We carry mail from quays to islands and anchored ships, and a boat trip for one small parcel ties up two people for half a morning. We want a six-rotor electric delivery drone that our own quay staff can run.

1. We need 100 craft a year. The maker is a small-series machining and sheet-metal firm. It can't laminate composites, and it will pay only for simple single-cavity moulds.
2. Payload is 5 kg, in parcels up to 180 x 120 x 100 mm. They travel in a closed container that one person removes and refits without tools.
3. The container must carry 150 N safely and stay held if power fails. The craft must not start with a loose container.
4. It must fly for 10 minutes with full payload in still air and land with a fifth of the charge left.
5. Take-off mass is 25 kg at most.
6. If one drive stops, the others must hold the craft up for a controlled landing.
7. Our pads have railings, so the span over the turning propellers is 2.3 m at most.
8. It travels whole in a van bay 1.25 m square and 0.75 m high. One person readies it in five minutes without tools.
9. A fresh battery goes in within two minutes, without tools and without opening the electronics to the weather.
10. It lands on wet concrete at up to 1.5 m/s with full payload, sometimes 10° nose-up, and must not be damaged.
11. It works in rain and salt spray, and the mail arrives dry.
12. The pilot needs a live picture ahead and straight down, and a remote motor stop.
13. Heading must hold at a standstill beside steel hulls, where a compass can't be trusted.

**Design reasoning**

**Span, lift and minutes**

Span and flight time pull against each other, so I start there. Six rotors on a regular hexagon stand as far from each other as from the centre. With 610 mm propellers and 90 mm between tips, the motors sit at 700 mm and the span is 2 x (700 + 305) = 2,010 mm. Propellers of 711 mm with the same gap would need 2,313 mm, which is over the railing limit. Propellers of 508 mm would fit easily but need a fifth more hover power.

I set 15 kg as the empty mass. My sum of the pieces in aluminium comes nearer 17 kg, so I size for 17 + 5 = 22 kg, or 36 N per rotor. The ideal power for 36 N on a 610 mm disc is about 255 W. At 60% overall efficiency that makes 2.55 kW for six. With about 20 W for electronics and lamps it comes to 58 A at 44.4 V. A 16 Ah pack used to 80% gives 12.8 / 58 x 60 = 13 minutes. The smaller propellers would leave 11, with little in hand for wind.

Hover takes about 1 N m per motor at 3,500 rpm. I choose direct-drive outrunners rated 1.3 N m with 3 N m peak. By proportion the peak gives about 108 N each, 3 times the loaded weight. If one drive stops, its opposite must idle for balance, and four rotors carry 54 N each. That takes 1.5 N m, above the rating, so it is for landing only. I size the structure for 117 N, about the propeller's thrust at 6,400 rpm.

**Getting two metres into a van**

With rigid arms the lamps at the tips stand 748 mm out, so the craft is 1.5 m across. Plug-in arms would fit the van but put six 54 A connectors in salt air. I fold the arms instead and leave the leads unbroken inside. The hinge stands 336 mm from the centre and the outer arm swings 90° sideways. The folded craft fits a circle of about 1.12 m. A rigid propeller left along or across the folded arm would reach past 750 mm from the centre, and six turned square to the radius would meet at their tips, so each blade also pivots and tucks back along the arm.

A hinge pin alone would rattle under 117 N x 0.364 m = 43 N m. A threaded sleeve therefore runs over the knuckle and seats on one 1:20 taper cut across both fittings. At its thinnest, under a grip groove, the sleeve sees about 26 MPa. The fittings are turned 6061, and their pin hole is reamed through each pair together, because the taper must line up across both. The price is 30 mm of travel on a 2 mm pitch: 15 turns per arm, 90 in all.

The arms are 30 x 1.5 mm drawn 6061 tube, since laminating is ruled out. At the outer root clamp the moment is 117 N x 0.58 m = 68 N m, or 74 MPa. A 25 mm tube would also be strong enough, but its tip would rise 14 mm at full thrust against 8 mm.

**Hub**

Each tube lies in two milled clamps, 42.5 mm apart, between two 3 mm laser-cut plates. The inner clamp takes 1.6 kN and the outer 1.7 kN, so the plates tie all twelve together top and bottom. A welded hub would need fewer screws, but one bent clamp would then scrap it.

The side wall has bosses, arm openings and a socket pad, which suit nylon powder printing at 100 a year. The canopy is ASA sheet formed over a single raised tool, so its sides slope all the way up. It closes on a foam gasket with a rain wall behind.

**Drives**

The motor sits directly above the tube's clamp, so thrust has no lever on the pod. The pod is milled aluminium because it also cools the 80 A controller. Two 10 x 22 x 6 bearings carry the shaft. A circlip under the lower one passes the lift into a shoulder of the motor base.

The blades are glass-filled nylon in two hands, 600 of each a year, each from a single-cavity mould. I estimate a pull of 2.7 kN per blade at full speed. The root is therefore a 12 mm high boss on a 10 mm stainless pin held at both ends: 2,700 / (10 x 12) = 22.5 MPa on the pin. The eye's edge governs, at about 52 MPa, half of what moist nylon bears. That leaves out fatigue, so blades must first pass repeated runs to full speed.

**Battery above, parcel below**

A battery under the canopy would mean opening the electronics at every change. I hang it in a slotted sheet-metal holder below the hub, where it slides in from behind on plastic runners. Two captive thumb screws close the door. The pack's own leads end in one keyed plug at the tail, which is also the main disconnect.

For the parcel I weigh a powered hook against a box on rails. A hook carries the weight on its mechanism. Rails carry it without any, and a bolt only has to stop the box from sliding. The box is 1.2 mm sheet, 205 x 137 x 116 mm inside, and its flanges run in acetal rails. With 150 N inside, the flanges bend at about 12 MPa and the floor, as a plate held at its edges, at 0.49 x 150 x 137 / (205 x 1.2²) = 34 MPa. The sheet yields at about 190. The same slots hold the lid down.

The lid has a lip but no seal: foam there would need taller slots and make the box drag. Rain can get in, so every box comes with a bought roll-top bag of coated nylon, 240 x 420 mm flat and about 60 g. It measures 480 mm round against 440 for the largest parcel. With 100 mm for folding over the ends, 420 - 180 - 100 = 140 mm is left for three turns of the top. The roll is 240 mm wide, so its ends fold in to meet, and it lies flat in the box's 25 mm of spare length.

A servo swings the bolt up through the box's rear flange and 1.5 mm into the tray above. It stays there without power. One switch sees the bolt and another sees the box, and the controller arms only on both, on every flight. A start without a box is barred too, because a box left half in looks to the switches like no box. When there is no mail, an empty box flies along. Ears on the box's front wall strike the rails if it is offered backwards.

**Landing on a wet pad**

The legs lean 20° and the skids stand 568 mm apart. Wet concrete gives no grip, so the legs splay. I estimate 1.27 kN per leg at 1.7 m/s. Without a brace that makes 215 N m at the leg mount, or 465 MPa in a 20 x 2 tube, which is about the yield of 7075. A brace from the strut to the tray cuts it to 168 N m and 362 MPa. 6061 would yield at that, so struts and skids are 7075-T6. The brace itself pulls about 1.55 kN. It is printed nylon, held by one cross bolt and two thumb screws, and is meant to be the piece that gives.

**Leads and sensing**

Two 12 AWG leads and a signal cable run inside each arm and cross the hinge through 12 mm plastic bushes. Waves in the outer tube give the 22 mm that folding takes. All six drives at peak draw 324 A for seconds, within the pack's 400 A and the plug's 500 A peak. If the arms had no fuses of their own, a shorted controller could blow the pack's fuse and stop everything. Six fuse holders would be heavy, so a 60 A fuse for each arm's plus lead is soldered to the power board; it carries the 54 A peak. I estimate 22 milliohms for pack and leads, so a short draws up to 50.4 / 0.022 = 2,300 A, and I ask for a fuse that breaks 2.5 kA. That is under a tenth in hand on an estimate, so the resistance must be measured; below 50.4 / 2,500 = 0.020 ohms the fuse must break more. The energy that melts a fuse goes roughly with the square of its rating, so a pack fuse of 400 A needs (400 / 60)² = 44 times as much. The pack's fuse and protection must hold until the arm's fuse blows, which is to be tested with a shorted arm.

Heading comes from two satellite antennas on the side arms, 494 mm apart. A bought two-axis gimbal camera under the nose tilts from 25° up to straight down.

**Assembly and service**

Motors, pods and folding arms are built at the bench. The clamps go on the lower plate, then leg mounts, camera, power board and side wall. The arms slide in to their stops and the upper plate closes the clamps. Avionics and canopy follow, then holder, tray, rails, latch and legs, and last the propellers and battery. Propellers and legs come off from outside. Changing an arm means removing canopy and avionics deck, freeing the arm's leads, taking out its lock screw and slackening its clamps, so it is workshop work.

**Check against the brief**

The model below doesn't yet have the second struts or the motors' stainless shims and bearings, and these hold up its release.

1. Volume and maker: met; no laminating, and every mould has one cavity.
2. Payload and parcel: met; the box leaves at least 11 mm spare in each direction, even between its rivets. Once the servo has dropped the bolt, one person slides the box out and back by hand.
3. Holding 150 N: met when level, at 12 MPa in the flanges and 34 in the floor against 190 at yield, with power or without. With the nose steeply down the bolt must give 0.5 mm before the tray backs it, so that is to be tested. The craft starts only when one switch sees the bolt up and the other the box home, so a box left half in keeps it on the ground.
4. Flight time: 13 minutes calculated against 10; to be tested.
5. Take-off mass: about 22 kg as modelled, 3 kg below the limit. The second struts use up part of that, so the finished craft is to be weighed.
6. One drive lost: the lift is there, at 54 N per rotor. Control, above all in yaw, is to be tested. If its controller shorts, the arm's 60 A fuse should cut it off from the other five, since the pack's fuse needs 44 times the energy to melt; that is to be tested with a shorted arm.
7. Span: met, 2,010 mm.
8. Van bay: met, 1.12 m across and 670 mm high. The sleeves are turned by hand; whether that frees their tapers is to be tested. Five minutes with 90 sleeve turns is to be tested.
9. Battery change: no tools, and the canopy stays shut; the two minutes are to be tested.
10. Landing: level at 1.5 m/s is to be tested. The brace must not give in such a landing, so its strength must first be worked out against the 1.55 kN. Nose-up I count as missed, because the skids then land on their ends and bend the legs fore and aft as well, which can pull the inserts out of the braces. Braces are changed after such a landing. Each skid must stand on two struts near its ends, not one in the middle; their sizes, mounts and added mass have to be worked out and nose-up drops passed.
11. Weather: the craft's sealing is to be tested. Salt stays open: the motors are vented, and their steel shims and standard bearings can rust, so stainless ones must be specified and the whole motor must pass a salt-spray test. Dry mail is met by the roll-top bag, which closes over the largest parcel with 140 mm to roll; the box alone would let rain in past its lid and corners.
12. Picture and remote stop: met; the data radio sends the gimbal camera's picture, and the control receiver's motor cut stops all six drives, though the box hides what lies more than about 13° aft of straight down.
13. Heading: provided for by the two antennas; to be tested beside a hull.

design.py (build123d, millimetres) builds the pieces and their assembly, and ends with product, the parts list, where each made piece names the folder of its shop programs. Its other words: bodies: what moves as one, the first standing still; joins: how the copies of a body hold; joints: a tree, each at 0 in the pose drawn; stops: copies that meet at the end of a range; cables: drawn only; order: each copy with the way it comes from, and how far; show: about six seconds of the product at work; carries: the load of its use; yearly: how many are made in a year; spec: the ratings, loads, sizes and flows of such a product; drives: what moves each axis; tools: tool points with their payload; balances: it walks, flies, swims or balances; tolerances: datums, sizes and fits that matter, by piece. Part 1 of 4:

FILE: design.py
"""Six-rotor postal drone with folding arms, a slide-in battery and a latched parcel box."""

import functools
import math

from build123d import *


# ---- Layout
ARM_Z = 555  # the arms' plane above the floor
MOTOR_R = 700
ARM_ANGLES = (240, 180, 120, 60, 0, 300)  # rotors 1 to 6; the odd ones turn anticlockwise
PROP_ANGLES = (-22, 94, 23, -30, 98, -5)
SIDE_ARMS = (1, 4)
CLEAR = {2.5: 2.9, 3: 3.4, 4: 4.5}  # clearance holes
M3_WASHER = (7, 3.2, 0.5)
CLINCH_HOLE, CLINCH_H, PILOT_HOLE = 4.2, 1.5, 2.3  # for M3 clinch nuts and 2.9 tapping screws
INSERTS = {3: (4, 5), 4: (5, 8)}  # heat-set inserts: hole and length
INSERT_HOLE = INSERTS[3][0]

# ---- Arm tubes and root clamps
TUBE_D, TUBE_WALL = 30, 1.5
TUBE_SEAT, TUBE_BOND = 30.05, 30.15  # bores that clamp the tube, and that it is bonded in
TUBE_BORE, LOCK_HOLE = TUBE_D - 2 * TUBE_WALL, 3.1  # an M3 screw stands in this hole and keeps the tube from turning
CLAMP_RS = (71.5, 114)
CLAMP_W, CLAMP_H, CLAMP_T, CLAMP_BOLT_Y, CLAMP_SLIT, CLAMP_CORNER = 50, 38, 12, 19.5, 1, 1.5
CLAMP_LIP, CLAMP_FOOT_HOLE, LOCK_HEAD_ROOM = 1.5, 4.2, 7  # the tube stops on the inner clamp's lip
TUBE_START = CLAMP_RS[0] - CLAMP_T / 2 + CLAMP_LIP
COLLAR_D, COLLAR_T, COLLAR_RISE, COLLAR_BORE = 46, 8, 4, 29.2

# ---- Hub; heights from the arms' plane
FACET_R, FACET_HALF = 132, 27  # the flats that the arms come out of
NOSE = (30, -166)
TAIL = (30, 150)
BODY_CORNER = 14
LOWER_T, UPPER_T = 3, 3
HUB_FLOOR = -CLAMP_H / 2
HUB_UNDER = HUB_FLOOR - LOWER_T
HUB_ROOF = CLAMP_H / 2 + UPPER_T
LOBE_R, LOBE_HALF, LOBE_CORNER, VALLEY_R, VALLEY_ROUND, WELL_D = 121, 27, 5, 89, 30, 104  # upper plate
BAND_TOP, BAND_WALL, LIP_H, LIP_OUT, BOSS_D = 19, 2, 5, 1.5, 9
GASKET_W, GASKET_T, GASKET_SQUEEZE, UPSTAND = 6, 2, 0.7, (1.5, 5)  # the canopy's rim seals on a ledge, with a rain wall behind it
POST_Z = BAND_TOP + 1  # where the canopy's posts stand on the band's bosses
SHELL_SCREWS = [(sx * 95, sy * 60) for sx in (1, -1) for sy in (1, -1)]
STANDOFFS = [(sx * 61, sy * 72) for sx in (1, -1) for sy in (1, -1)]
STANDOFF_L = 15
COAX_GROMMET, LATCH_GROMMET, GROMMET = (-104, 38), (104, 38), (12, 8, 16)  # places; hole, bore and flange
LINK_AT, LINK_EAR_R, LINK_LEAD_Z, SMA_HOLE = (126, -58), 8, 6, 6.4
DRAINS, DRAIN_D, UPPER_WINDOW = [(0, -70), (0, 100)], 3, 14  # in the floor, and over each arm

# ---- Canopy: height, then the right half of the outline from nose to tail
CANOPY_WALL, CANOPY_POST_D = 1.8, 14
CANOPY_FOOT = BAND_TOP + GASKET_T - GASKET_SQUEEZE
CANOPY_ROWS = [
    (30, [(29, -160), (41, -125), (86, -98), (107, -62), (128, -26), (128, 26), (107, 62), (86, 98), (41, 125), (29, 146)]),
    (39, [(27, -153), (40, -119), (81, -92), (97, -57), (119, -23), (119, 23), (97, 57), (81, 92), (40, 119), (27, 140)]),
    (64, [(25, -129), (37, -99), (53, -66), (60, -41), (67, -18), (67, 18), (60, 41), (53, 66), (37, 94), (25, 116)]),
    (72, [(24, -121), (36, -93), (50, -62), (57, -39), (62, -17), (62, 17), (57, 39), (50, 62), (36, 88), (24, 108)]),
    (100, [(21, -84), (33, -68), (45, -48), (51, -31), (54, -14), (54, 14), (51, 31), (45, 48), (33, 63), (21, 75)]),
    (105, [(14, -56), (24, -47), (34, -35), (40, -23), (43, -10), (43, 10), (40, 23), (34, 35), (24, 44), (14, 52)]),
]
# The spine: y, half width at its foot and at its crest, height of the crest
SPINE_ROWS = [(-138, 11, 5, 53), (-126, 16, 9, 79), (-106, 22, 14, 98), (-78, 28, 16, 110), (-45, 32, 17, 114), (0, 32, 17, 115), (45, 30, 15, 112), (75, 25, 11, 103), (102, 14, 4, 72)]
SPINE_DEPTH = 16

# ---- Fold joint
FOLD_R, FOLD_ANGLE = 336, 90
FOLD_D, SOCKET_D, FOLD_BORE, FOLD_PITCH = 36, 33.5, 14.2, 2
PIN_Y, PIN_D, PIN_L = 11, 5, 22  # a coiled spring pin, tight in all three eyes: its friction of about 1.5 N m holds the folded arm
LUG_OUT, LUG_Y, LUG_ROUND, TONGUE_T, FORK_GAP, FORK_FLAT = 5, 6.5, 4, 10, 10.1, 4
# One taper of 1 : 20 runs across fork and tongue; the sleeve is screwed on to it, and holds both in line without play
TAPER, TAPER_X, TAPER_D = 20, (-13, 17), 36.1
taper = lambda x: TAPER_D + (x - TAPER_X[0]) / TAPER
KNUCKLE_R = taper(0) / 2
NOTCH = taper(KNUCKLE_R - PIN_Y) / 2 - PIN_Y  # so deep that the fittings meet at a right angle
NOTCH_Y, NOTCH_R = 1, 3.2
FORK_END, FORK_FLOOR, FORK_THREAD, RELIEF_D = -74, -18, (-56, -16), 33
TONGUE_FLOOR, RING_GROOVE_D, RING_GROOVE_W, TONGUE_COLLAR, TONGUE_END, TONGUE_RIVET = 14, 35.6, 2.5, (22, 25), 62, 46
SLEEVE_D, SLEEVE_X, SLEEVE_THREAD, SLEEVE_MOUTH, SLEEVE_TRAVEL = 42, (-30, 20.5), -18, 38.1, 30
SLEEVE_GROOVES, SLEEVE_GROOVE_W, SLEEVE_GROOVE_D = (-23, 4), 3, 40
RIVET_D, RIVET_HOLE, RIVET_HEAD, RIVET_STOP = 4, 4.1, 2.1, 3  # a blind rivet's head is 2.1 shanks across
FORK_RIVET = SLEEVE_X[0] - SLEEVE_TRAVEL - RIVET_STOP  # its head stops the open sleeve
BUSH_D, BUSH_BORE, BUSH_L, BUSH_FLANGE = 14, 12, 11, (20, 1)  # it lines each fitting's bore up to the lugs
O_RING = (35.5, 1.5)  # behind the taper; the sleeve's last turn squeezes it by a sixth, and it lies open when the sleeve is run back
EDGE = 0.5  # lead-in chamfers

# ---- Pod; x from the motor's axis, z from the tube's
POD_X, POD_W, POD_CORNER = (-55, 35), 44, 5
POD_WAIST, POD_WAIST_W, POD_WAIST_RUN = 19, 54, 8
CASE_Z, POD_LID_T = (16, 30), 2
POCKET_X, POCKET_W, POCKET_FLOOR, POCKET_CORNER = (-47, 32), 36.4, 17.5, 5.5
BARREL_D, BARREL_X, EAR_W, EAR_Z, EAR_FILLET, POD_SLIT = 36, -30, 15, -28, 4, 1.5
PINCH_XS, PINCH_Z = (-19, 9), -23
CROSS_SLIT_X, CROSS_SLIT_W, CROSS_SLIT_Z = sum(PINCH_XS) / 2, 2, -6  # it parts the clamp into two bands
TUBE_END, LOCK_X, LENS_SEAT_L = 15, 2, 4.5  # the tube's shoulder, its lock screw and the lens's seat
WAY_X, WAY_W = (12, 31), 22  # the leads' way from tube to case; they pass 4 clear of its tumbled edges
MOTOR_SCREWS = [(sx * 14, sy * 22.5) for sx in (1, -1) for sy in (1, -1)]
LID_SCREWS = [(-51, 13), (-51, -13)]
PHASE_R, PHASE_HOLE, LID_HOLE = 22.5, 13, 13.5
PHASE_PLUG_D, PHASE_PLUG_TOP, PHASE_NOSE, PHASE_KEY, PHASE_PIN_D, PHASE_PIN_R = 12.8, 3, (11.6, 8), 4.5, 3.5, 3  # it mates as the motor is set down
PHASE_GAP = 0.8  # under that plug's shoulder, so that the motor seats on the lid alone
SEAL = (22, 12, 2)  # foam round that plug, squeezed by a quarter between controller and lid
ESC_SIZE, ESC_CORNER = (58, 36, 11), 6
ESC_X, ESC_TOP = POCKET_X[0] + ESC_SIZE[0] / 2, POCKET_FLOOR + ESC_SIZE[2]
LENS_D, LENS_L, LENS_WALL, LENS_SPIGOT, LENS_SPIGOT_D, LENS_ROUND = 34, 13, 2, 4, 29.7, 5
LENS_TAB_T, LENS_SCREWS, LENS_SCREW_DEPTH = 2.5, [(4.1, -23), (-4.1, -23)], 8
LAMP_D, LAMP_SEAT_D, LAMP_PADS, BOARD_T = 27, 27.3, 3.2, 1.6

# ---- Motor, 6215 class
MOTOR_Z = CASE_Z[1] + POD_LID_T
MOTOR_D, BASE_D, BASE_T = 70, 66, 6
POST_D, POST_STEP_D, POST_TOP, POST_BORE = 27, 30, 26, 19
BEARING = (10, 22, 6)  # 6900: bore, outside, width
BEARING_SEAT, JOURNAL_D = 21.99, 9.98  # K7 and f6
BEARING_ZS = (3, POST_TOP - BEARING[2])
STATOR_D, STACK_Z, COIL_Z, SLOTS, POLES = 62, (9.5, 24.5), (7, 27), 24, 28
RING_BORE, MAGNET_BORE = 66.6, 62.8
BELL_SPIGOT, BELL_SPIGOT_D, BELL_INSIDE_D, BELL_BOSS_D = 25, 66.57, 63, 13.4  # the spigot centres the magnet ring within 0.015
BELL_WEB, BELL_RIM, BELL_TOP_D, SEAT_D, SEAT_Z = (28.5, 32), 30, 62, 28, 34.5
VENTS, VENT_RS, SPOKE_W, VENT_CORNER = 6, (17, 29), 6, 3.5
SHAFT_END, SHAFT_FIT_D, SHAFT_HEAD_D, SHAFT_HEAD_Z = 0.7, 10.03, 12.97, (SEAT_Z, SEAT_Z + 3)  # the head is the propeller's pilot
CLIP_GROOVE_D, CLIP_GROOVE_W, CLIP_T = 9.6, 1.1, 1  # DIN 471, 10 mm
SHIM = (16, 10, 0.2)  # DIN 988; its thickness is chosen at assembly, and sets the end play
CLIP_TOP = BEARING_ZS[0] - SHIM[2]
HUB_SCREWS = [(10.5 * math.cos(math.radians(a)), 10.5 * math.sin(math.radians(a))) for a in (45, 135, 225, 315)]

# ---- Propeller, 24 x 9 inch: 35 N at 3500 rpm, 116 N at 6400 rpm; x from the blade's pivot
PIVOT_R, YOKE_T, YOKE_END_R, YOKE_MID_R, YOKE_PILOT, HUB_HOLE, HUB_KEY_HOLE = 25, 3, 10, 17.5, 13, 3.2, 6.5
# The root is a disc with a boss round its eye. A blade pulls with 2.7 kN at full speed: 22 MPa on the pin, and 52 MPa at the eye's edge, half of what moist nylon bears
ROOT_D, ROOT_WEB, ROOT_BOSS_D, ROOT_T, ROOT_DRAFT, PIVOT_HOLE, BLADE_EDGE = 32, 6, 17.5, 12, 0.1, 10.15, 0.9
BLADE_WASHER, WAVE_WASHER, WAVE_T = (20, 10.2, 0.8), (16, 10.2, 0.8), 0.2  # the wave washer, 1.23 high when free, sets the friction
# The blade's pin spaces the yokes, so that its screw is tightened on metal; holes, then the pin's diameters
PIVOT_SEATS, PIVOT_HEAD, PIVOT_FIT_D, PIVOT_D, PIVOT_SPIGOT_D, PIVOT_SHORT, PIVOT_THREAD = (10, 8), (14, 2), 10.03, 9.95, 7.98, 0.3, (5, 11)
YOKE_Z = MOTOR_Z + SEAT_Z
BLADE_Z = YOKE_Z + YOKE_T + WAVE_WASHER[2] + BLADE_WASHER[2] + ROOT_T / 2
TOP_YOKE_Z = BLADE_Z + ROOT_T / 2 + BLADE_WASHER[2]
PIVOT_SHOULDER = TOP_YOKE_Z - YOKE_Z
PIVOT_TOP = PIVOT_SHOULDER + YOKE_T - PIVOT_SHORT
# x, chord, leading edge ahead of the pivot, pitch angle, thickness, share of the camber below the chord
BLADE_ROWS = [(0, 28, 14, 0, 5.7, 0.5), (20, 28, 14, 2, 5.7, 0.5), (40, 34, 15.5, 14, 5.2, 0.35), (62, 47, 20, 20, 4.5, 0.2), (88, 54, 22, 18, 4.2, 0.1),
              (130, 51, 21, 13.5, 3.6, 0.1), (180, 43, 17, 10.5, 3, 0.1), (230, 33, 12, 8.5, 2.4, 0.1), (260, 23, 7, 7.5, 1.9, 0.1), (280, 10, -1, 7, 1.4, 0.1)]

# ---- Legs; lengths along the strut count from the skid's axis
LEG_LEAN, LEG_D, LEG_WALL, LEG_SEAT = 20, 20, 2, 20.4
SKID_X, SKID_L, FOOT_D, FOOT_L, FOOT_END, FOOT_BORE = 284, 470, 32, 30, 5, 19.2
SKID_Z = FOOT_D / 2
SIN, COS = math.sin(math.radians(LEG_LEAN)), math.cos(math.radians(LEG_LEAN))
LEG_L = (ARM_Z + HUB_UNDER - SKID_Z) / COS  # to the hub's underside
STRUT_START, TEE_T, TEE_L, TEE_SOCKET_L, TEE_BOLT, SKID_BOLT_Y = 13, 25, 64, 58, 44, 23
TEE_SOCKET_W, TEE_ROUND, TEE_SEAT = 29, 8, 20.2  # the socket fore and aft, the radius of edges and crotches, and both bores
ACROSS_PADS, PAD_D = 28, 12  # the flats that the cross bolts of mount and brace bear on
MOUNT_HEAD, MOUNT_NECK, MOUNT_FLOOR, MOUNT_L, MOUNT_BOLT, MOUNT_CORNER, MOUNT_SEAT = (38, 30), 18, 20, 54, 40, 9, 20.2
MOUNT_X = SKID_X - LEG_L * SIN
MOUNT_SCREWS, MOUNT_SCREW_DEPTH = [(x, y) for x in (-14, 4) for y in (9, -9)], 11  # from the strut's axis
BRACE_AT, BRACE_D, BRACE_L, BRACE_T, BRACE_BAR, BRACE_BOSS = 386, 27, 24, 6, 14, (14, 12)
BRACE_W, BRACE_CORNER, BRACE_ROOT = 34, 9, (-9, 9)  # the collar fore and aft, and where each bar runs into its cheek
BRACE_SCREW = (116, 40)
RADIO_AT, RADIO_RING, RADIO_REACH, RADIO_BLOCK = 320, (25, 20), 36, (10, 36, 18)
RADIO_WHIPS = [(-11, 3), (11, 11)]  # y and outward lean of the two whips
WHIP_BOSS = (9.6, 22)  # it walls each leaning hole all the way through the block
WHIP, SHORT_WHIP, STUD_L = (7, 112), (5, 88), 6
POST_R, POST_RING, POST_TOP_Z, POST_UNDER, GNSS = 247, (37, 18), 24, (16, -38), (20, 53)
SPACER = (6, 3.2, 5)  # nylon; it carries the power board
COAX_HOLE, COAX_LINER, COAX_EXIT, COAX_EXIT_ZS = 6.2, (6, 4.5, 6), 4, (20.5, -24)  # coax enters the tube's side, where thrust does not stress it

# ---- Battery holder, tray and parcel box; heights from the floor
CAGE_T, CAGE_HALF, CAGE_Y, CAGE_FLANGE = 2, 72, (-110, 102), 86
SHEET_CORNER = 3  # on every flange that a hand meets
CAGE_TOP = ARM_Z + HUB_UNDER - STANDOFF_L
TRAY_Z, TRAY_T, TRAY_LIP, TRAY_LIP_HALF, TRAY_END, TRAY_TAIL, TRAY_EAR_R = 386, 2, 12, 75, 126, (44, 144), 8
TRAY_TOP = TRAY_Z + TRAY_T
PANEL_HALF, PANEL_FLANGE, FLANGE_SCREW = 67.8, 18, 11.5
DOOR_Y, DOOR_XS, DOOR_TAB, DOOR_SLOT, DOOR_SWING = 108, (-57, 57), (16, 4), (16.6, 3), 20  # two tabs hook into the tray
DOOR_SCREW, BRACE_THUMB = (3, 8, 20), (4, 10, 6)  # thumb screws: thread, length, collar
DOOR_WASHER = (7, 3, 0.5)  # it grips the thread behind the door and keeps the screw in it
DOOR_STOP = DOOR_Y - DOOR_WASHER[2]
DOOR_EAR_W, DOOR_EAR_TOP, DOOR_SCREW_Z = 18, CAGE_TOP + 13.5, CAGE_TOP + 8  # two ears close on lugs of the hood
PANEL_TOP = CAGE_TOP - CAGE_T
PANEL_SCREW_Y, PANEL_LOW_XS, PANEL_TOP_XS = CAGE_Y[0] + FLANGE_SCREW, (-53, 0, 53), (-53, 53)
SLOT_W, SLOT_PITCH, SLOT_ROWS, SLOT_BRIDGE, SLOT_Z, FRONT_FIELD, SIDE_FIELD = 6, 16, 4, 4, (400, 504), 62, 64
TRAY_WINDOW = (56, 160, 10)
LEAD_Z, LEAD_D, LEAD_X, LEAD_BOOT, LEAD_WINDOW = 470, 8.5, 7, 5, (46, 28, 4)  # the pack's own 6 AWG leads, and the window that their plug passes
PAD, PAD_CORNER, PAD_SQUEEZE = (50, 20, 10), 3, 2.5  # foam, at both ends of the battery; about 20 N at the door's top shuts it
RUNNER, RUNNER_RAMP, RUNNER_X, BATTERY_PLAY = (180, 8, 8), (12, 4), 44, 1  # the battery slides on them
BATTERY_GRIP = (70, 14, 16)  # a recess for the fingers
BATTERY = (2 * (CAGE_HALF - CAGE_T - BATTERY_PLAY), DOOR_Y - CAGE_Y[0] - CAGE_T - 2 * (PAD[2] - PAD_SQUEEZE), PANEL_TOP - TRAY_TOP - 2 * RUNNER[1] - BATTERY_PLAY)
BATTERY_Z = TRAY_TOP + RUNNER[1]
BOX_T, BOX_HALF, BOX_Y, BOX_Z, BOX_FLANGE, BOX_TAIL = 1.2, 70, 104, (263, 381), 76.5, 120
BOX_TAB_Z, BOX_TAB_Y, BOX_TAB_GAP = (267, 372), 88, 0.1  # the end walls' tabs wrap the corners
BOX_RIVET_D, BOX_RIVET_HOLE, BOX_RIVET_Y, BOX_RIVET_ZS = 3.2, 3.3, 95, (285, 362)
BOX_EAR = (79, 7)  # reach and height of the front wall's ears; they strike the rails if the box comes the wrong way round
BOX_TAPER = (4, 12)  # lead-in on flanges and lid
LID_LIP, LID_LIP_HALF, LID_LIP_Y = 9, BOX_HALF - 2.5 * BOX_T, BOX_Y - 2.5 * BOX_T
RAIL_X, RAIL_L, RAIL_H, RAIL_SLOT, RAIL_SLOT_X = (71.5, CAGE_FLANGE), 204, 10, 3.4, 77.5
FLARE_L, FLARE_IN, FLARE_DOWN, FLARE_UP = 12, 4, 3, 2.3  # the rails' mouths
RAIL_SCREWS = [(sx * 81, y) for sx in (1, -1) for y in (-86, 0, 86)]
LATCH_AT, LATCH_L, LATCH_W, LATCH_T, LATCH_HUB, LATCH_CORNER, LATCH_ANGLE = (0, 110.5, 366), 21.5, 9, 3, (12, 7.5), 2, 80
LATCH_SLOT_X, TRAY_SLOT_W, BOX_SLOT_W = (-6, 19), 4, 4
BRACKET_X, BRACKET_WALL, BRACKET_FOOT, BRACKET_Z = (-43, 34), 7.5, 142, (351, 378)
BRACKET_SCREWS, SUNK_HEAD = [(-34, 135), (14, 135)], 6.72
SENSOR, SENSOR_Z, SENSOR_GAP, BOX_SENSOR_GAP, SENSOR_BOSS = (4, 40), 374, 0.5, 0.4, 12  # the gaps are set with a feeler before bonding
BOX_SENSOR = (28, BOX_Y + BOX_SENSOR_GAP, 372)  # it sees the rear wall only within 1 mm of home

# ---- Standard servo, 40 x 20 case with a 25-tooth spline
SERVO_L, SERVO_W, SERVO_EARS, SERVO_EAR_T, SERVO_UP, SERVO_DOWN, SERVO_AXIS = 40.4, 20, 54.5, 2.5, 10, 26.7, 10.1
SERVO_BOSS, SERVO_BOSS_H, SPLINE_D, SPLINE_H, SERVO_HOLE = 13, 1.6, 5.9, 3.8, 4.4
SPLINE_TEETH, SPLINE_ROOT_D, SPLINE_PLAY = 25, 5.4, 0.05
SERVO_MID = SERVO_AXIS - SERVO_L / 2
SERVO_HOLES = [(SERVO_MID + x, y) for x in (-24.75, 24.75) for y in (-5, 5)]
SERVO_Y = BOX_TAIL + BRACKET_WALL + SERVO_EAR_T  # the ears' underside
SPLINE_Y = SERVO_Y - SERVO_UP - SERVO_BOSS_H - SPLINE_H

# ---- Camera gimbal; z from the hub's underside
GIMBAL_Y, GIMBAL_PLATE, GIMBAL_DROP, BALL_D, PAN_D, PAN_Z = -147, (56, 36), 70, 54, 26, -37
GIMBAL_SCREWS, GIMBAL_WAY = [(x, y) for x in (-9, 9) for y in (-12, 12)], 10

# ---- Electrics inside the hub
PDB_FLAT, PDB_T, FEED_HOLE = 48, 2.4, 6.5
PDB_SCREWS = [(47 * math.cos(math.radians(a)), 47 * math.sin(math.radians(a))) for a in (30, 150, 210, 330)]
PDB_Z = HUB_FLOOR + SPACER[2]
TERMINAL_R, TERMINAL_Y, TERMINAL_H, XT30_AT, FEED_AT, SENSE_AT = 39.5, 7, 7, [(0, -46), (0, -26)], [(15, 6), (-15, 6)], (-14, -19)
ARM_FUSE, ARM_FUSE_AT = (11, 6, 5), (29.5, 4)  # on the board, inboard of each arm's plus terminal
# The battery's socket, in a pad on the body's tail: sizes are across, upright and along
INLET_Z, INLET_PAD, INLET_BODY, INLET_FLANGE, INLET_SCREW_X = 2, (60, 30, 8), (34, 18, 22), (56, 22, 3), 23.5
INLET_Y = TAIL[1] + LIP_OUT
PLUG_GRIP, PLUG_NOSE, PLUG_KEY = (36, 18, 28), (30, 14, 16), 4
DECK, DECK_T, DECK_WINDOW, DECK_WINDOW_X = (92, 146), 2, (14, 60), 33
DAMPER, DAMPER_THREAD = (12, 18), 4.5  # gel; with 0.19 kg on four, 16 Hz sideways and 29 Hz upright, against 58 Hz in hover
DAMPERS = [(sx * 30, sy * 53) for sx in (1, -1) for sy in (1, -1)]
DECK_Z = HUB_ROOF + DAMPER[1]
CONTROLLER, RECEIVER, RECEIVER_Y = (44, 76, 18), (42, 24, 12), 57
RADIO, RADIO_R, RADIO_ANGLE, REGULATOR, REGULATOR_AT = (34, 22, 14), 86, -30, (22, 34, 12), [(-12, -103), (12, -103)]

UP = (Align.CENTER, Align.CENTER, Align.MIN)
DOWN = (Align.CENTER, Align.CENTER, Align.MAX)


# ---------------------------------------------------------------- Sketch helpers
def turned(point, angle):
    """A point of the plane, turned about the origin."""
    c, s = math.cos(math.radians(angle)), math.sin(math.radians(angle))
    return (point[0] * c - point[1] * s, point[0] * s + point[1] * c)


def both_sides(half):
    """A right half outline from front to rear, closed by its mirror image."""
    return [*half, *[(-x, y) for x, y in reversed(half)]]


def outline(points, radius=0, plane=Plane.XY):
    with BuildSketch(plane) as sketch:
        with BuildLine():
            Polyline(*points, close=True)
        make_face()
        if radius:
            fillet(sketch.vertices(), radius)
    return sketch.sketch


def bent(points, thickness, plane):
    """The section of bent sheet along a middle line; the inside radius is one thickness."""
    with BuildSketch(plane) as sketch:
        with BuildLine():
            FilletPolyline(*points, radius=1.5 * thickness)
        trace(line_width=thickness)
    return sketch.sketch


def between(values, share):
    """Smooth interpolation through a column of numbers, never beyond them; share counts rows."""
    k = min(int(share), len(values) - 2)
    rates = [b - a for a, b in zip(values, values[1:])]
    slopes = [rates[0], *(2 * p * q / (p + q) if p * q > 0 else 0 for p, q in zip(rates, rates[1:])), rates[-1]]
    t = share - k
    return (1 + 2 * t) * (1 - t) ** 2 * values[k] + t * (1 - t) ** 2 * slopes[k] + t * t * (3 - 2 * t) * values[k + 1] + t * t * (t - 1) * slopes[k + 1]


def refined(rows, steps):
    """Rows of numbers with further rows in between."""
    return [[between(column, i / steps) for column in zip(*rows)] for i in range((len(rows) - 1) * steps + 1)]


def inset(points, amount):
    """An anticlockwise polygon, moved inward."""
    out = []
    for a, b, c in zip([points[-1], *points], points, [*points[1:], points[0]]):
        u, v = (Vector(b) - Vector(a)).normalized(), (Vector(c) - Vector(b)).normalized()
        out.append(Vector(b) + Vector(-u.Y - v.Y, u.X + v.X) * (amount / (1 + u.dot(v))))
    return out


def softened(corners, share):
    """A closed wire whose corners are eased over a share of each side."""
    edges, n = [], len(corners)
    for k, here in enumerate(corners):
        before, after = corners[k - 1], corners[(k + 1) % n]
        edges.append(Edge.make_bezier(here + (before - here) * share, here, here + (after - here) * share))
        edges.append(Edge.make_line(here + (after - here) * share, after + (here - after) * share))
    return Wire(edges)


# ---------------------------------------------------------------- Hub
def body_corners():
    """The right half of the body's outline, from nose to tail."""
    facets = [turned((FACET_R, s * FACET_HALF), a) for a in (-60, 0, 60) for s in (-1, 1)]
    return [NOSE, *facets, TAIL]


def body_outline(grow=0):
    with BuildSketch() as sketch:
        add(outline(both_sides(body_corners()), BODY_CORNER))
        if grow:
            offset(amount=grow)
    return sketch.sketch


CLAMP_BOLTS = [turned((r, s * CLAMP_BOLT_Y), a) for a in ARM_ANGLES for r in CLAMP_RS for s in (1, -1)]
MOUNT_HOLES = [(side * (MOUNT_X + x), side * y) for side in (1, -1) for x, y in MOUNT_SCREWS]
GIMBAL_HOLES = [(x, GIMBAL_Y + y) for x, y in GIMBAL_SCREWS]


def make_lower_plate():
    with BuildPart() as plate:
        with BuildSketch():
            add(body_outline(LIP_OUT))
            with Locations(Location(LINK_AT, -30)):
                SlotCenterPoint((-LINK_EAR_R, 0), (0, 0), 2 * LINK_EAR_R)
            with Locations(*MOUNT_HOLES, *STANDOFFS):
                Circle(CLEAR[4] / 2, mode=Mode.SUBTRACT)
            with Locations(*CLAMP_BOLTS):
                Circle(CLAMP_FOOT_HOLE / 2, mode=Mode.SUBTRACT)
            with Locations(*SHELL_SCREWS, *PDB_SCREWS, *GIMBAL_HOLES):
                Circle(CLEAR[3] / 2, mode=Mode.SUBTRACT)
            for place, d in ((LATCH_GROMMET, GROMMET[0]), (COAX_GROMMET, GROMMET[0]), (LINK_AT, SMA_HOLE), ((0, GIMBAL_Y), GIMBAL_WAY)):
                with Locations(place):
                    Circle(d / 2, mode=Mode.SUBTRACT)
            with Locations(*DRAINS):
                Circle(DRAIN_D / 2, mode=Mode.SUBTRACT)
        extrude(amount=LOWER_T)
    return plate.part


def make_upper_plate():
    star = [p for a in range(0, 360, 60) for p in (turned((LOBE_R, -LOBE_HALF), a), turned((LOBE_R, LOBE_HALF), a), turned((VALLEY_R, 0), a + 30))]
    with BuildPart() as plate:
        with BuildSketch() as sketch:
            add(outline(star))
            fillet(sketch.vertices().filter_by(lambda v: math.hypot(v.X, v.Y) > LOBE_R), LOBE_CORNER)
            fillet(sketch.vertices().filter_by(lambda v: math.hypot(v.X, v.Y) < VALLEY_R + 1), VALLEY_ROUND)
            Circle(WELL_D / 2, mode=Mode.SUBTRACT)
            with Locations(*CLAMP_BOLTS):
                Circle(CLEAR[4] / 2, mode=Mode.SUBTRACT)
            with Locations(*DAMPERS):
                Circle(CLEAR[3] / 2, mode=Mode.SUBTRACT)
            with PolarLocations(sum(CLAMP_RS) / 2, 6):
                Circle(UPPER_WINDOW / 2, mode=Mode.SUBTRACT)
            with PolarLocations(CLAMP_RS[0], 6):
                Circle(LOCK_HEAD_ROOM / 2, mode=Mode.SUBTRACT)
        extrude(amount=UPPER_T)
    return plate.part


def clamp_outline():
    with BuildSketch(Plane.YZ) as sketch:
        RectangleRounded(CLAMP_W, CLAMP_H, CLAMP_CORNER)
    return sketch.sketch


def make_root_clamp():
    """Its lower half is tapped through: for the screws that hold it on the lower plate, and for the bolts from above."""
    with BuildPart() as clamp:
        extrude(clamp_outline(), amount=CLAMP_T / 2, both=True)
        with Locations(Plane.YZ.offset(CLAMP_T / 2), Plane.ZY.offset(CLAMP_T / 2)):
            CounterSinkHole(TUBE_SEAT / 2, TUBE_SEAT / 2 + EDGE, counter_sink_angle=90)
        with Locations((0, CLAMP_BOLT_Y, CLAMP_H / 2), (0, -CLAMP_BOLT_Y, CLAMP_H / 2)):
            CounterBoreHole(4 / 2, CLEAR[4] / 2, (CLAMP_H + CLAMP_SLIT) / 2)
        with Locations((0, CLAMP_W / 2)):
            Box(CLAMP_T, CLAMP_W, CLAMP_SLIT, mode=Mode.SUBTRACT)
    return clamp.part


def make_inner_clamp():
    """A root clamp with a lip that stops the tube, and a thread for its lock screw."""
    with BuildPart() as clamp:
        add(make_root_clamp())
        with BuildSketch(Plane.YZ.offset(-CLAMP_T / 2)):
            Circle(TUBE_SEAT / 2 + 2 * EDGE)
            Circle(TUBE_BORE / 2, mode=Mode.SUBTRACT)
            Rectangle(CLAMP_W, CLAMP_SLIT, align=(Align.MIN, Align.CENTER), mode=Mode.SUBTRACT)
        extrude(amount=CLAMP_LIP)
        Cylinder(3 / 2, CLAMP_H, align=UP, mode=Mode.SUBTRACT)
    return clamp.part


INLET = Plane((0, INLET_Y, INLET_Z), x_dir=(-1, 0, 0), z_dir=(0, 1, 0))  # z points aft, y up
INLET_SCREWS = [(INLET_SCREW_X, 0), (-INLET_SCREW_X, 0)]


def make_band():
    """The body's side wall; z from the arms' plane."""
    height, ledge = BAND_TOP - HUB_FLOOR, GASKET_W + UPSTAND[0]
    floor, top = Plane.XY.offset(HUB_FLOOR), Plane.XY.offset(BAND_TOP)
    with BuildPart() as band:
        extrude(floor * body_outline(LIP_OUT), amount=LIP_H)
        with Locations(floor), PolarLocations(FACET_R + LIP_OUT, 6):
            Box(2 * LIP_OUT, COLLAR_D - 10, LIP_H, align=UP, mode=Mode.SUBTRACT)
        extrude(floor * body_outline(), amount=height)
        extrude(top * body_outline(-GASKET_W), amount=UPSTAND[1])
        extrude(floor * body_outline(-BAND_WALL), amount=height - BAND_WALL, mode=Mode.SUBTRACT)
        extrude(floor * body_outline(-ledge), amount=height + UPSTAND[1], mode=Mode.SUBTRACT)
        with BuildSketch(floor):
            for x, y in SHELL_SCREWS:
                with Locations(Location((x, y), math.degrees(math.atan2(math.copysign(1, y), math.copysign(math.sqrt(3), x))))):
                    Rectangle(14.5, BAND_WALL, align=(Align.MIN, Align.CENTER))
        extrude(amount=height)
        with Locations(floor), Locations(*SHELL_SCREWS):
            Cylinder(BOSS_D / 2, POST_Z - HUB_FLOOR, align=UP)
            Hole(CLEAR[3] / 2)
        with Locations(floor), PolarLocations(FACET_R - 5, 6):
            Box(8, COLLAR_D - 6, 2.5, align=UP)  # a sill under each arm
        with PolarLocations(FACET_R, 6):
            Cylinder(TUBE_D / 2 + EDGE, 4 * BAND_WALL, rotation=(0, 90, 0), mode=Mode.SUBTRACT)
        with Locations(Plane((*LINK_AT, LINK_LEAD_Z), z_dir=(*turned((-1, 0), -30), 0))):
            Cylinder(2, 14, align=UP, mode=Mode.SUBTRACT)  # for the link antenna's lead
        with BuildSketch(INLET):
            RectangleRounded(*INLET_PAD[:2], 3)
        extrude(amount=-INLET_PAD[2])
        with BuildSketch(INLET):
            RectangleRounded(INLET_BODY[0] + 2 * EDGE, INLET_BODY[1] + 2 * EDGE, 3)
        extrude(amount=-INLET_PAD[2], mode=Mode.SUBTRACT)
        with Locations(INLET), Locations(*INLET_SCREWS):
            Hole(INSERT_HOLE / 2, INLET_PAD[2] - 1.5)
    return band.part


def make_gasket():
    with BuildPart() as gasket:
        with BuildSketch():
            add(body_outline())
            add(body_outline(-GASKET_W), mode=Mode.SUBTRACT)
        extrude(amount=GASKET_T)
    return gasket.part


def canopy_body(wall):
    """The canopy's skin, or with a wall the room inside it."""
    foot = body_corners()
    middle = lambda a, b: ((a[0] + b[0]) / 2, (a[1] + b[1]) / 2)
    foot = [*foot[:3], middle(foot[2], foot[3]), *foot[3:5], middle(foot[4], foot[5]), *foot[5:]]
    rows = [[z, *[v for point in half for v in point]] for z, half in [(CANOPY_FOOT, foot), *CANOPY_ROWS]]
    fine = refined(rows, 200)
    run = [0]
    for a, b in zip(fine, fine[1:]):
        run.append(run[-1] + math.dist((a[0], a[9]), (b[0], b[9])))
    wires, count = [], 30
    even = [min(zip(run, fine), key=lambda pair: abs(pair[0] - run[-1] * k / (count - 1)))[1] for k in range(count)]
    faired = [even[0], *[[(p + 2 * q + r) / 4 for p, q, r in zip(*three)] for three in zip(even, even[1:], even[2:])], even[-1]]
    for k, (z, *flat) in enumerate(faired):
        below, above = faired[max(k - 1, 0)], faired[min(k + 1, count - 1)]
        slope = math.atan2(above[0] - below[0], math.dist(below[1:], above[1:]) / math.sqrt(len(foot)))
        corners = inset(both_sides(list(zip(flat[::2], flat[1::2]))), wall * math.sin(slope))
        wires.append(softened([Vector(p.X, p.Y, z - wall * math.cos(slope)) for p in corners], 0.4 - 0.28 * (1 - k / (count - 1)) ** 4))
    return Solid.make_loft(wires)


def spine_body(wall):
    wires = []
    for y, foot, crest, top in refined(SPINE_ROWS, 2):
        y *= 1 - wall / 200
        half = [(foot - wall / 2, top - SPINE_DEPTH - 4 * wall), (foot - wall / 2, top - SPINE_DEPTH + 3 - 0.85 * wall), (crest - wall / 3, top - 2 - 0.9 * wall), (0, top - 0.9 * wall)]
        wires.append(softened([Vector(x, y, z) for x, z in [*half, *[(-x, z) for x, z in half[-2::-1]]]], 0.2))
    return Solid.make_loft(wires)


@functools.cache
def canopy_room():
    return canopy_body(CANOPY_WALL) + spine_body(CANOPY_WALL)


def make_canopy():
    """z from the arms' plane."""
    with BuildPart() as canopy:
        add(canopy_body(0))
        add(spine_body(0))
        add(canopy_room(), mode=Mode.SUBTRACT)
    return canopy.part


def canopy_post(place):
    """A block that is bonded under the canopy and takes one of its screws."""
    with BuildPart() as post:
        with Locations((*place, POST_Z)):
            Cylinder(CANOPY_POST_D / 2, 40, align=UP)
            Cylinder(INSERT_HOLE / 2, 10, align=UP, mode=Mode.SUBTRACT)
        add(canopy_room(), mode=Mode.INTERSECT)
    return post.part


def make_canopy_post():
    return canopy_post(SHELL_SCREWS[0])


def make_mirrored_post():
    return canopy_post(SHELL_SCREWS[1])


def make_collar():
    with BuildPart() as collar:
        with BuildSketch():
            with Locations((0, COLLAR_RISE)):
                Circle(COLLAR_D / 2)
            Circle(COLLAR_BORE / 2, mode=Mode.SUBTRACT)
        extrude(amount=COLLAR_T)
    return collar.part


def make_deck():
    with BuildPart() as deck:
        with BuildSketch():
            RectangleRounded(*DECK, 16)
            with Locations((DECK_WINDOW_X, 0), (-DECK_WINDOW_X, 0)):
                RectangleRounded(*DECK_WINDOW, 5, mode=Mode.SUBTRACT)
            with Locations(*DAMPERS):
                Circle(CLEAR[3] / 2, mode=Mode.SUBTRACT)
        extrude(amount=DECK_T)
    return deck.part


def make_power_board():
    with BuildPart() as board:
        with BuildSketch():
            RegularPolygon(PDB_FLAT, 6, major_radius=False, rotation=30)
            with Locations(*PDB_SCREWS):
                Circle(1.6, mode=Mode.SUBTRACT)
            with Locations(*FEED_AT):
                Circle(FEED_HOLE / 2, mode=Mode.SUBTRACT)
        extrude(amount=PDB_T)
    return board.part


# ---------------------------------------------------------------- Arms
INNER_L = FOLD_R + FORK_FLOOR - TUBE_START
OUTER_START = FOLD_R + TONGUE_FLOOR
OUTER_L = MOTOR_R + TUBE_END - OUTER_START
INNER_RIVET = FOLD_R + FORK_RIVET - TUBE_START
OUTER_RIVET = TONGUE_RIVET - TONGUE_FLOOR
SIDE_OF = {"Y": (0, 1, 0), "Z": (0, 0, 1), "-Y": (0, -1, 0), "+Z": (0, 0, 1)}  # a hole with a sign goes through that wall only


def tube(d, wall, length, holes):
    """A tube along x from 0, with cross holes (x, diameter, side)."""
    with BuildPart() as part:
        with BuildSketch(Plane.YZ):
            Circle(d / 2)
            Circle(d / 2 - wall, mode=Mode.SUBTRACT)
        extrude(amount=length)
        for x, hole, side in holes:
            with Locations(Plane(Vector(x, 0, 0) + Vector(SIDE_OF[side]) * d / 2, z_dir=SIDE_OF[side])):
                Hole(hole / 2, d if side.isalpha() else d / 2)
    return part.part


INNER_HOLES = [(INNER_RIVET, RIVET_HOLE, "Z"), (CLAMP_RS[0] - TUBE_START, LOCK_HOLE, "+Z")]
SIDE_HOLES = [*INNER_HOLES, (POST_R - TUBE_START, COAX_HOLE, "-Y")]
OUTER_HOLES = [(OUTER_RIVET, RIVET_HOLE, "Z"), (MOTOR_R + LOCK_X - OUTER_START, LOCK_HOLE, "-Y")]


def make_inner_tube():
    return tube(TUBE_D, TUBE_WALL, INNER_L, INNER_HOLES)


def make_side_tube():
    return tube(TUBE_D, TUBE_WALL, INNER_L, SIDE_HOLES)


def make_outer_tube():
    return tube(TUBE_D, TUBE_WALL, OUTER_L, OUTER_HOLES)


def lug_bevel(way):
    """The corner of a hinge lug that would strike the other fitting."""
    reach = 2 * LUG_OUT
    return outline([(-way, FOLD_D / 2 + 1), (way * reach, FOLD_D / 2 - reach), (way * reach, FOLD_D / 2 + 1)])


def lug_heel(way):
    """The corner of a hinge lug that the leads bend round."""
    with BuildSketch() as sketch:
        with Locations((way * LUG_OUT, LUG_Y)):
            Rectangle(2 * LUG_ROUND, 2 * LUG_ROUND)
        with Locations((way * (LUG_OUT - LUG_ROUND), LUG_Y + LUG_ROUND)):
            Circle(LUG_ROUND, mode=Mode.SUBTRACT)
    return sketch.sketch


def make_fold_fork():
    r, socket, (start, end) = FOLD_D / 2, SOCKET_D / 2, FORK_THREAD
    section = [(FORK_END, TUBE_BOND / 2 + EDGE), (FORK_END, socket - EDGE), (FORK_END + EDGE, socket), (start, socket), (start + r - socket, r), (end, r), (end, RELIEF_D / 2), (TAPER_X[0], RELIEF_D / 2),
               (TAPER_X[0], TAPER_D / 2), (LUG_OUT, taper(LUG_OUT) / 2), (LUG_OUT, FOLD_BORE / 2), (FORK_FLOOR, FOLD_BORE / 2), (FORK_FLOOR, TUBE_BOND / 2), (FORK_END + EDGE, TUBE_BOND / 2)]
    with BuildPart() as fork:
        revolve(outline(section), axis=Axis.X)
        with Locations((0, LUG_Y, 0)):
            Box(FOLD_D, FOLD_D, FOLD_D + 2, align=(Align.MIN, Align.MAX, Align.CENTER), mode=Mode.SUBTRACT)
        with Locations((-NOTCH, 0, 0)):
            Box(FOLD_D, FOLD_D, FORK_GAP, align=(Align.MIN, Align.MIN, Align.CENTER), mode=Mode.SUBTRACT)
        with Locations((-FORK_FLAT, 0, PIN_L), (-FORK_FLAT, 0, -PIN_L)):
            Box(FOLD_D, FOLD_D, PIN_L, align=(Align.MIN, Align.CENTER, Align.CENTER), mode=Mode.SUBTRACT)
        extrude(lug_bevel(1), amount=FOLD_D, both=True, mode=Mode.SUBTRACT)
        extrude(lug_heel(1), amount=FOLD_D, both=True, mode=Mode.SUBTRACT)
        with Locations((0, PIN_Y)):
            Hole(PIN_D / 2)
        with Locations((FORK_RIVET, 0)):
            Hole(RIVET_HOLE / 2)
    return fork.part


def tongue_notch(side):
    """The room for one lug of the fork, seen along the arm."""
    with BuildSketch(Plane.YZ) as sketch:
        with Locations((NOTCH_Y + FOLD_D / 2, side * (TONGUE_T + FOLD_D) / 2)):
            RectangleRounded(FOLD_D, FOLD_D, NOTCH_R)
    return sketch.sketch


def make_fold_tongue():
    socket, rim, end, (front, back) = SOCKET_D / 2, SLEEVE_D / 2, TAPER_X[1], TONGUE_COLLAR
    land = taper(end) / 2
    section = [(-LUG_OUT, FOLD_BORE / 2), (-LUG_OUT, taper(-LUG_OUT) / 2), (end, land), (end, RING_GROOVE_D / 2), (end + RING_GROOVE_W, RING_GROOVE_D / 2), (end + RING_GROOVE_W, land),
               (front, land), (front, rim - EDGE), (front + EDGE, rim), (back, rim), (back + rim - socket, socket),
               (TONGUE_END - EDGE, socket), (TONGUE_END, socket - EDGE), (TONGUE_END, TUBE_BOND / 2 + EDGE), (TONGUE_END - EDGE, TUBE_BOND / 2), (TONGUE_FLOOR, TUBE_BOND / 2), (TONGUE_FLOOR, FOLD_BORE / 2)]
    with BuildPart() as tongue:
        revolve(outline(section), axis=Axis.X)
        with Locations((0, LUG_Y, 0)):
            Box(FOLD_D, FOLD_D, FOLD_D + 2, align=(Align.MAX, Align.MAX, Align.CENTER), mode=Mode.SUBTRACT)
        for side in (1, -1):
            extrude(tongue_notch(side), amount=NOTCH, both=True, mode=Mode.SUBTRACT)
        extrude(lug_bevel(-1), amount=FOLD_D, both=True, mode=Mode.SUBTRACT)
        extrude(lug_heel(-1), amount=FOLD_D, both=True, mode=Mode.SUBTRACT)
        with Locations((0, PIN_Y)):
            Hole(PIN_D / 2)
        with Locations((TONGUE_RIVET, 0)):
            Hole(RIVET_HOLE / 2)
    return tongue.part


def make_lock_sleeve():
    rim, groove, mouth, (back, front), (start, end) = SLEEVE_D / 2, SLEEVE_GROOVE_D / 2, SLEEVE_MOUTH / 2, SLEEVE_X, TAPER_X
    grooves = [p for x in SLEEVE_GROOVES for p in ((x, rim), (x, groove), (x + SLEEVE_GROOVE_W, groove), (x + SLEEVE_GROOVE_W, rim))]
    section = [(back, FOLD_D / 2), (back, rim - EDGE), (back + EDGE, rim), *grooves, (front - EDGE, rim), (front, rim - EDGE), (front, mouth + EDGE), (front - EDGE, mouth), (end + EDGE, mouth),
               (end, taper(end) / 2), (start, TAPER_D / 2), (SLEEVE_THREAD, TAPER_D / 2), (SLEEVE_THREAD, FOLD_D / 2)]
    with BuildPart() as sleeve:
        revolve(outline(section), axis=Axis.X)
    return sleeve.part


def pod_outline():
    half, waist = POD_W / 2, POD_WAIST_W / 2
    side = [(POD_X[0], half), (-POD_WAIST - POD_WAIST_RUN, half), (-POD_WAIST, waist), (POD_WAIST, waist), (POD_WAIST + POD_WAIST_RUN, half), (POD_X[1], half)]
    return outline([*[(x, -y) for x, y in side], *side[::-1]], POD_CORNER)


def pod_pocket():
    with BuildSketch() as sketch:
        with Locations((sum(POCKET_X) / 2, 0)):
            RectangleRounded(POCKET_X[1] - POCKET_X[0], POCKET_W, POCKET_CORNER)
    return sketch.sketch


def pod_way():
    with BuildSketch() as sketch:
        with Locations((sum(WAY_X) / 2, 0)):
            RectangleRounded(WAY_X[1] - WAY_X[0], WAY_W, POCKET_CORNER)
    return sketch.sketch


def barrel_section():
    """The clamp under the case, seen along the arm: a barrel and the ears of its pinch screws."""
    with BuildSketch(Plane.YZ) as sketch:
        Circle(BARREL_D / 2)
        Rectangle(BARREL_D, CASE_Z[0], align=(Align.CENTER, Align.MIN))
        Rectangle(EAR_W, -EAR_Z, align=(Align.CENTER, Align.MAX))
        fillet([v for v in sketch.vertices() if EAR_Z + 1 < v.Y < -1], EAR_FILLET)
    return sketch.sketch


def make_pod():
    with BuildPart() as pod:
        extrude(Plane.XY.offset(CASE_Z[0]) * pod_outline(), amount=CASE_Z[1] - CASE_Z[0], dir=(0, 0, 1))
        extrude(Pos(BARREL_X, 0, 0) * barrel_section(), amount=POD_X[1] - BARREL_X, dir=(1, 0, 0))
        extrude(Plane.XY.offset(POCKET_FLOOR) * pod_pocket(), amount=CASE_Z[1], mode=Mode.SUBTRACT)
        extrude(pod_way(), amount=CASE_Z[1], mode=Mode.SUBTRACT)
        for end, depth in ((Plane.YZ.offset(POD_X[1]), LENS_SEAT_L), (Plane.ZY.offset(-BARREL_X), TUBE_END - BARREL_X)):
            with Locations(end):
                Cylinder(TUBE_BORE / 2, POD_X[1] - BARREL_X, align=DOWN, mode=Mode.SUBTRACT)
                Cylinder(TUBE_SEAT / 2, depth, align=DOWN, mode=Mode.SUBTRACT)
                Cone(TUBE_SEAT / 2, TUBE_SEAT / 2 + EDGE, EDGE, align=DOWN, mode=Mode.SUBTRACT)
        Box(4 * POD_X[1], POD_SLIT, -EAR_Z, align=DOWN, mode=Mode.SUBTRACT)
        with Locations((CROSS_SLIT_X, 0, CROSS_SLIT_Z)):
            Box(CROSS_SLIT_W, BARREL_D, -EAR_Z, align=DOWN, mode=Mode.SUBTRACT)
        with Locations(Plane((LOCK_X, -BARREL_D / 2, 0), z_dir=(0, -1, 0))):
            Hole(3 / 2, BARREL_D / 2)
        with Locations(*MOTOR_SCREWS):
            Hole(CLEAR[4] / 2)
        with Locations(*LID_SCREWS):
            Hole(3 / 2)
        with Locations(*[Plane((x, 0, PINCH_Z), z_dir=(0, -1, 0)) for x in PINCH_XS]):
            Cylinder(CLEAR[4] / 2, EAR_W, align=UP, mode=Mode.SUBTRACT)
            Cylinder(4 / 2, EAR_W, align=DOWN, mode=Mode.SUBTRACT)
        with Locations(*[Plane((POD_X[1], y, z), z_dir=(1, 0, 0)) for y, z in LENS_SCREWS]):
            Hole(2.5 / 2, LENS_SCREW_DEPTH)
    return pod.part


def make_pod_lid():
    with BuildPart() as lid:
        with BuildSketch():
            add(pod_outline())
            with Locations(*MOTOR_SCREWS):
                Circle(CLEAR[4] / 2, mode=Mode.SUBTRACT)
            with Locations(*LID_SCREWS):
                Circle(CLEAR[3] / 2, mode=Mode.SUBTRACT)
            with Locations((-PHASE_R, 0)):
                Circle(LID_HOLE / 2, mode=Mode.SUBTRACT)
        extrude(amount=POD_LID_T)
    return lid.part


def make_socket_seal():
    return ring(*SEAL)


def make_lens():
    """The lamp's cap; z points outboard from the pod's end face, y up."""
    r, draft = LENS_D / 2, 0.3
    with BuildPart() as lens:
        with BuildSketch(Plane.XZ) as section:
            with BuildLine():
                Polyline((0, LENS_L), (r - draft, LENS_L), (r, 0), (LENS_SPIGOT_D / 2, 0), (LENS_SPIGOT_D / 2 - 0.1, -LENS_SPIGOT), (LAMP_SEAT_D / 2, -LENS_SPIGOT), (LAMP_SEAT_D / 2, BOARD_T - LENS_SPIGOT),
                         (LAMP_SEAT_D / 2 - 0.6, BOARD_T - LENS_SPIGOT), (LAMP_SEAT_D / 2 - 0.6 - draft, LENS_L - LENS_WALL), (0, LENS_L - LENS_WALL), close=True)
            make_face()
            fillet([v for v in section.vertices() if v.X > 1 and v.Y > LENS_L - 0.1], LENS_ROUND)
            fillet([v for v in section.vertices() if v.X > 1 and abs(v.Y - LENS_L + LENS_WALL) < 0.01], LENS_WALL)
        revolve(axis=Axis.Z)
        with BuildSketch():
            with Locations((0, (EAR_Z - r) / 2 + 3)):
                RectangleRounded(EAR_W, -EAR_Z - r + 6, 2)
            Circle(r - 1, mode=Mode.SUBTRACT)
            with Locations(*LENS_SCREWS):
                Circle(CLEAR[2.5] / 2, mode=Mode.SUBTRACT)
        extrude(amount=LENS_TAB_T)
    return lens.part


def make_lamp_board():
    with BuildPart() as board:
        Cylinder(LAMP_D / 2, BOARD_T, align=UP)
    return board.part

# ---------------------------------------------------------------- Motor and propeller
PHASE_HOLES = [turned((PHASE_R, 0), a) for a in (0, 90, 180, 270)]


def make_motor_base():
    seat, (low, high) = BEARING_SEAT / 2, BEARING_ZS
    section = [(seat + EDGE, 0), (BASE_D / 2 - EDGE, 0), (BASE_D / 2, EDGE), (BASE_D / 2, BASE_T - EDGE), (BASE_D / 2 - EDGE, BASE_T), (POST_STEP_D / 2, BASE_T), (POST_STEP_D / 2, STACK_Z[0]), (POST_D / 2, STACK_Z[0]),
               (POST_D / 2, POST_TOP - EDGE), (POST_D / 2 - EDGE, POST_TOP), (seat + EDGE, POST_TOP), (seat, POST_TOP - EDGE), (seat, high), (POST_BORE / 2, high), (POST_BORE / 2, low + BEARING[2]), (seat, low + BEARING[2]), (seat, EDGE)]
    with BuildPart() as base:
        revolve(outline(section, plane=Plane.XZ), axis=Axis.Z)
        with Locations(*MOTOR_SCREWS):
            Hole(4 / 2)
        with Locations(*PHASE_HOLES):
            Hole(PHASE_HOLE / 2)
    return base.part


def bell_vent():
    """One opening between two spokes."""
    with BuildSketch() as sketch:
        Circle(VENT_RS[1])
        Circle(VENT_RS[0], mode=Mode.SUBTRACT)
        apex = SPOKE_W / 2 / math.sin(math.pi / VENTS)
        add(outline([(apex, 0), *[(apex + x, y) for x, y in (turned((MOTOR_D, 0), s * 180 / VENTS) for s in (-1, 1))]]), mode=Mode.INTERSECT)
        fillet(sketch.vertices().filter_by(lambda v: abs(v.Y) > 1), VENT_CORNER)
    return sketch.sketch


def make_bell():
    bore, r = BEARING[0] / 2, MOTOR_D / 2
    section = [(bore, POST_TOP), (BELL_BOSS_D / 2, POST_TOP), (BELL_BOSS_D / 2, BELL_WEB[0]), (BELL_INSIDE_D / 2, BELL_WEB[0]), (BELL_INSIDE_D / 2, BELL_SPIGOT), (BELL_SPIGOT_D / 2 - 0.3, BELL_SPIGOT), (BELL_SPIGOT_D / 2, BELL_SPIGOT + 0.3),
               (BELL_SPIGOT_D / 2, COIL_Z[1]), (r, COIL_Z[1]), (r, BELL_RIM), (BELL_TOP_D / 2, BELL_WEB[1]), (SEAT_D / 2, BELL_WEB[1]), (SEAT_D / 2, SEAT_Z - EDGE), (SEAT_D / 2 - EDGE, SEAT_Z),
               (bore + EDGE, SEAT_Z), (bore, SEAT_Z - EDGE)]
    with BuildPart() as bell:
        revolve(outline(section, plane=Plane.XZ), axis=Axis.Z)
        for k in range(VENTS):
            extrude(Rot(0, 0, 360 / VENTS * k) * bell_vent(), amount=SEAT_Z, dir=(0, 0, 1), mode=Mode.SUBTRACT)
        with Locations(*HUB_SCREWS):
            Hole(3 / 2)
    return bell.part


def make_motor_shaft():
    r, head, groove = JOURNAL_D / 2, SHAFT_HEAD_D / 2, CLIP_TOP
    section = [(0, SHAFT_END), (r - 0.3, SHAFT_END), (r, SHAFT_END + 0.3), (r, groove - CLIP_GROOVE_W), (CLIP_GROOVE_D / 2, groove - CLIP_GROOVE_W), (CLIP_GROOVE_D / 2, groove), (r, groove), (r, POST_TOP),
               (SHAFT_FIT_D / 2, POST_TOP), (SHAFT_FIT_D / 2, SHAFT_HEAD_Z[0]), (head, SHAFT_HEAD_Z[0]), (head, SHAFT_HEAD_Z[1] - EDGE), (head - EDGE, SHAFT_HEAD_Z[1]), (0, SHAFT_HEAD_Z[1])]
    with BuildPart() as shaft:
        revolve(outline(section, plane=Plane.XZ), axis=Axis.Z)
    return shaft.part


def make_stator():
    with BuildPart() as stator:
        with BuildSketch(Plane.XY.offset(STACK_Z[0])):
            Circle(STATOR_D / 2)
            Circle(STATOR_D / 2 - 1.5, mode=Mode.SUBTRACT)
            with PolarLocations(STATOR_D / 2, SLOTS, start_angle=180 / SLOTS):
                Rectangle(5, 1.6, mode=Mode.SUBTRACT)  # slots between the pole shoes
            Circle(20)
            Circle(POST_D / 2 + 0.03, mode=Mode.SUBTRACT)
        extrude(amount=STACK_Z[1] - STACK_Z[0])
        with Locations((0, 0, COIL_Z[0])), PolarLocations(24.7, SLOTS):
            Box(10, 4.8, COIL_Z[1] - COIL_Z[0], align=UP)  # coils
    return stator.part


def make_magnet_ring():
    with BuildPart() as ring:
        with BuildSketch(Plane.XY.offset(COIL_Z[0])):
            Circle(MOTOR_D / 2)
            Circle(RING_BORE / 2, mode=Mode.SUBTRACT)
        extrude(amount=COIL_Z[1] - COIL_Z[0])
        with Locations((0, 0, STACK_Z[0])), PolarLocations(MAGNET_BORE / 2, POLES):
            Box(2.2, 5.6, STACK_Z[1] - STACK_Z[0], align=(Align.MIN, Align.CENTER, Align.MIN))
    return ring.part


def yoke_outline():
    with BuildSketch() as sketch:
        lean = math.asin((YOKE_MID_R - YOKE_END_R) / PIVOT_R)
        s, c = math.sin(lean), math.cos(lean)
        Circle(YOKE_MID_R)
        for way in (1, -1):
            with Locations((way * PIVOT_R, 0)):
                Circle(YOKE_END_R)
            flank = [(way * YOKE_MID_R * s, YOKE_MID_R * c), (way * (PIVOT_R + YOKE_END_R * s), YOKE_END_R * c)]
            add(outline([*[(x, -y) for x, y in flank], *flank[::-1]][::way]))
    return sketch.sketch


YOKE_PINS = [(PIVOT_R, 0), (-PIVOT_R, 0)]


def make_lower_yoke():
    with BuildPart() as yoke:
        extrude(yoke_outline(), amount=YOKE_T, dir=(0, 0, 1))
        Hole(YOKE_PILOT / 2)
        with Locations(*YOKE_PINS):
            Hole(PIVOT_SEATS[0] / 2)
        with Locations(*HUB_SCREWS):
            Hole(HUB_HOLE / 2)
    return yoke.part


def make_upper_yoke():
    with BuildPart() as yoke:
        extrude(yoke_outline(), amount=YOKE_T, dir=(0, 0, 1))
        with Locations(*YOKE_PINS):
            Hole(PIVOT_SEATS[1] / 2)
        with Locations(*HUB_SCREWS):
            Hole(HUB_KEY_HOLE / 2)  # the hub screws and their key pass here
    return yoke.part


def blade_pin_steps():
    """Height and diameter, from the pin's tip to its head; z from the lower yoke's underside."""
    lead = 0.3
    return [(PIVOT_TOP, PIVOT_SPIGOT_D - 2 * lead), (PIVOT_TOP - lead, PIVOT_SPIGOT_D), (PIVOT_SHOULDER, PIVOT_SPIGOT_D), (PIVOT_SHOULDER, PIVOT_D - lead), (PIVOT_SHOULDER - lead / 2, PIVOT_D),
            (YOKE_T, PIVOT_D), (YOKE_T - lead, PIVOT_FIT_D), (0, PIVOT_FIT_D), (0, PIVOT_HEAD[0])]


def make_blade_pin():
    section = [(0, PIVOT_TOP), *[(d / 2, z) for z, d in blade_pin_steps()], (PIVOT_HEAD[0] / 2, -PIVOT_HEAD[1]), (0, -PIVOT_HEAD[1])]
    with BuildPart() as part:
        revolve(outline(section, plane=Plane.XZ), axis=Axis.Z)
        with Locations((0, 0, PIVOT_TOP)):
            Hole(PIVOT_THREAD[0] / 2, PIVOT_THREAD[1] + 2)
    return part.part


def blade_stations():
    """Along the blade: the x, the chord line's trailing and leading end as (y, z), thickness, its share below that line."""
    for x, chord, lead, angle, thick, below in refined(BLADE_ROWS, 2):
        rise = math.tan(math.radians(angle))
        yield x, (lead - chord, (lead - chord) * rise), (lead, lead * rise), thick, below
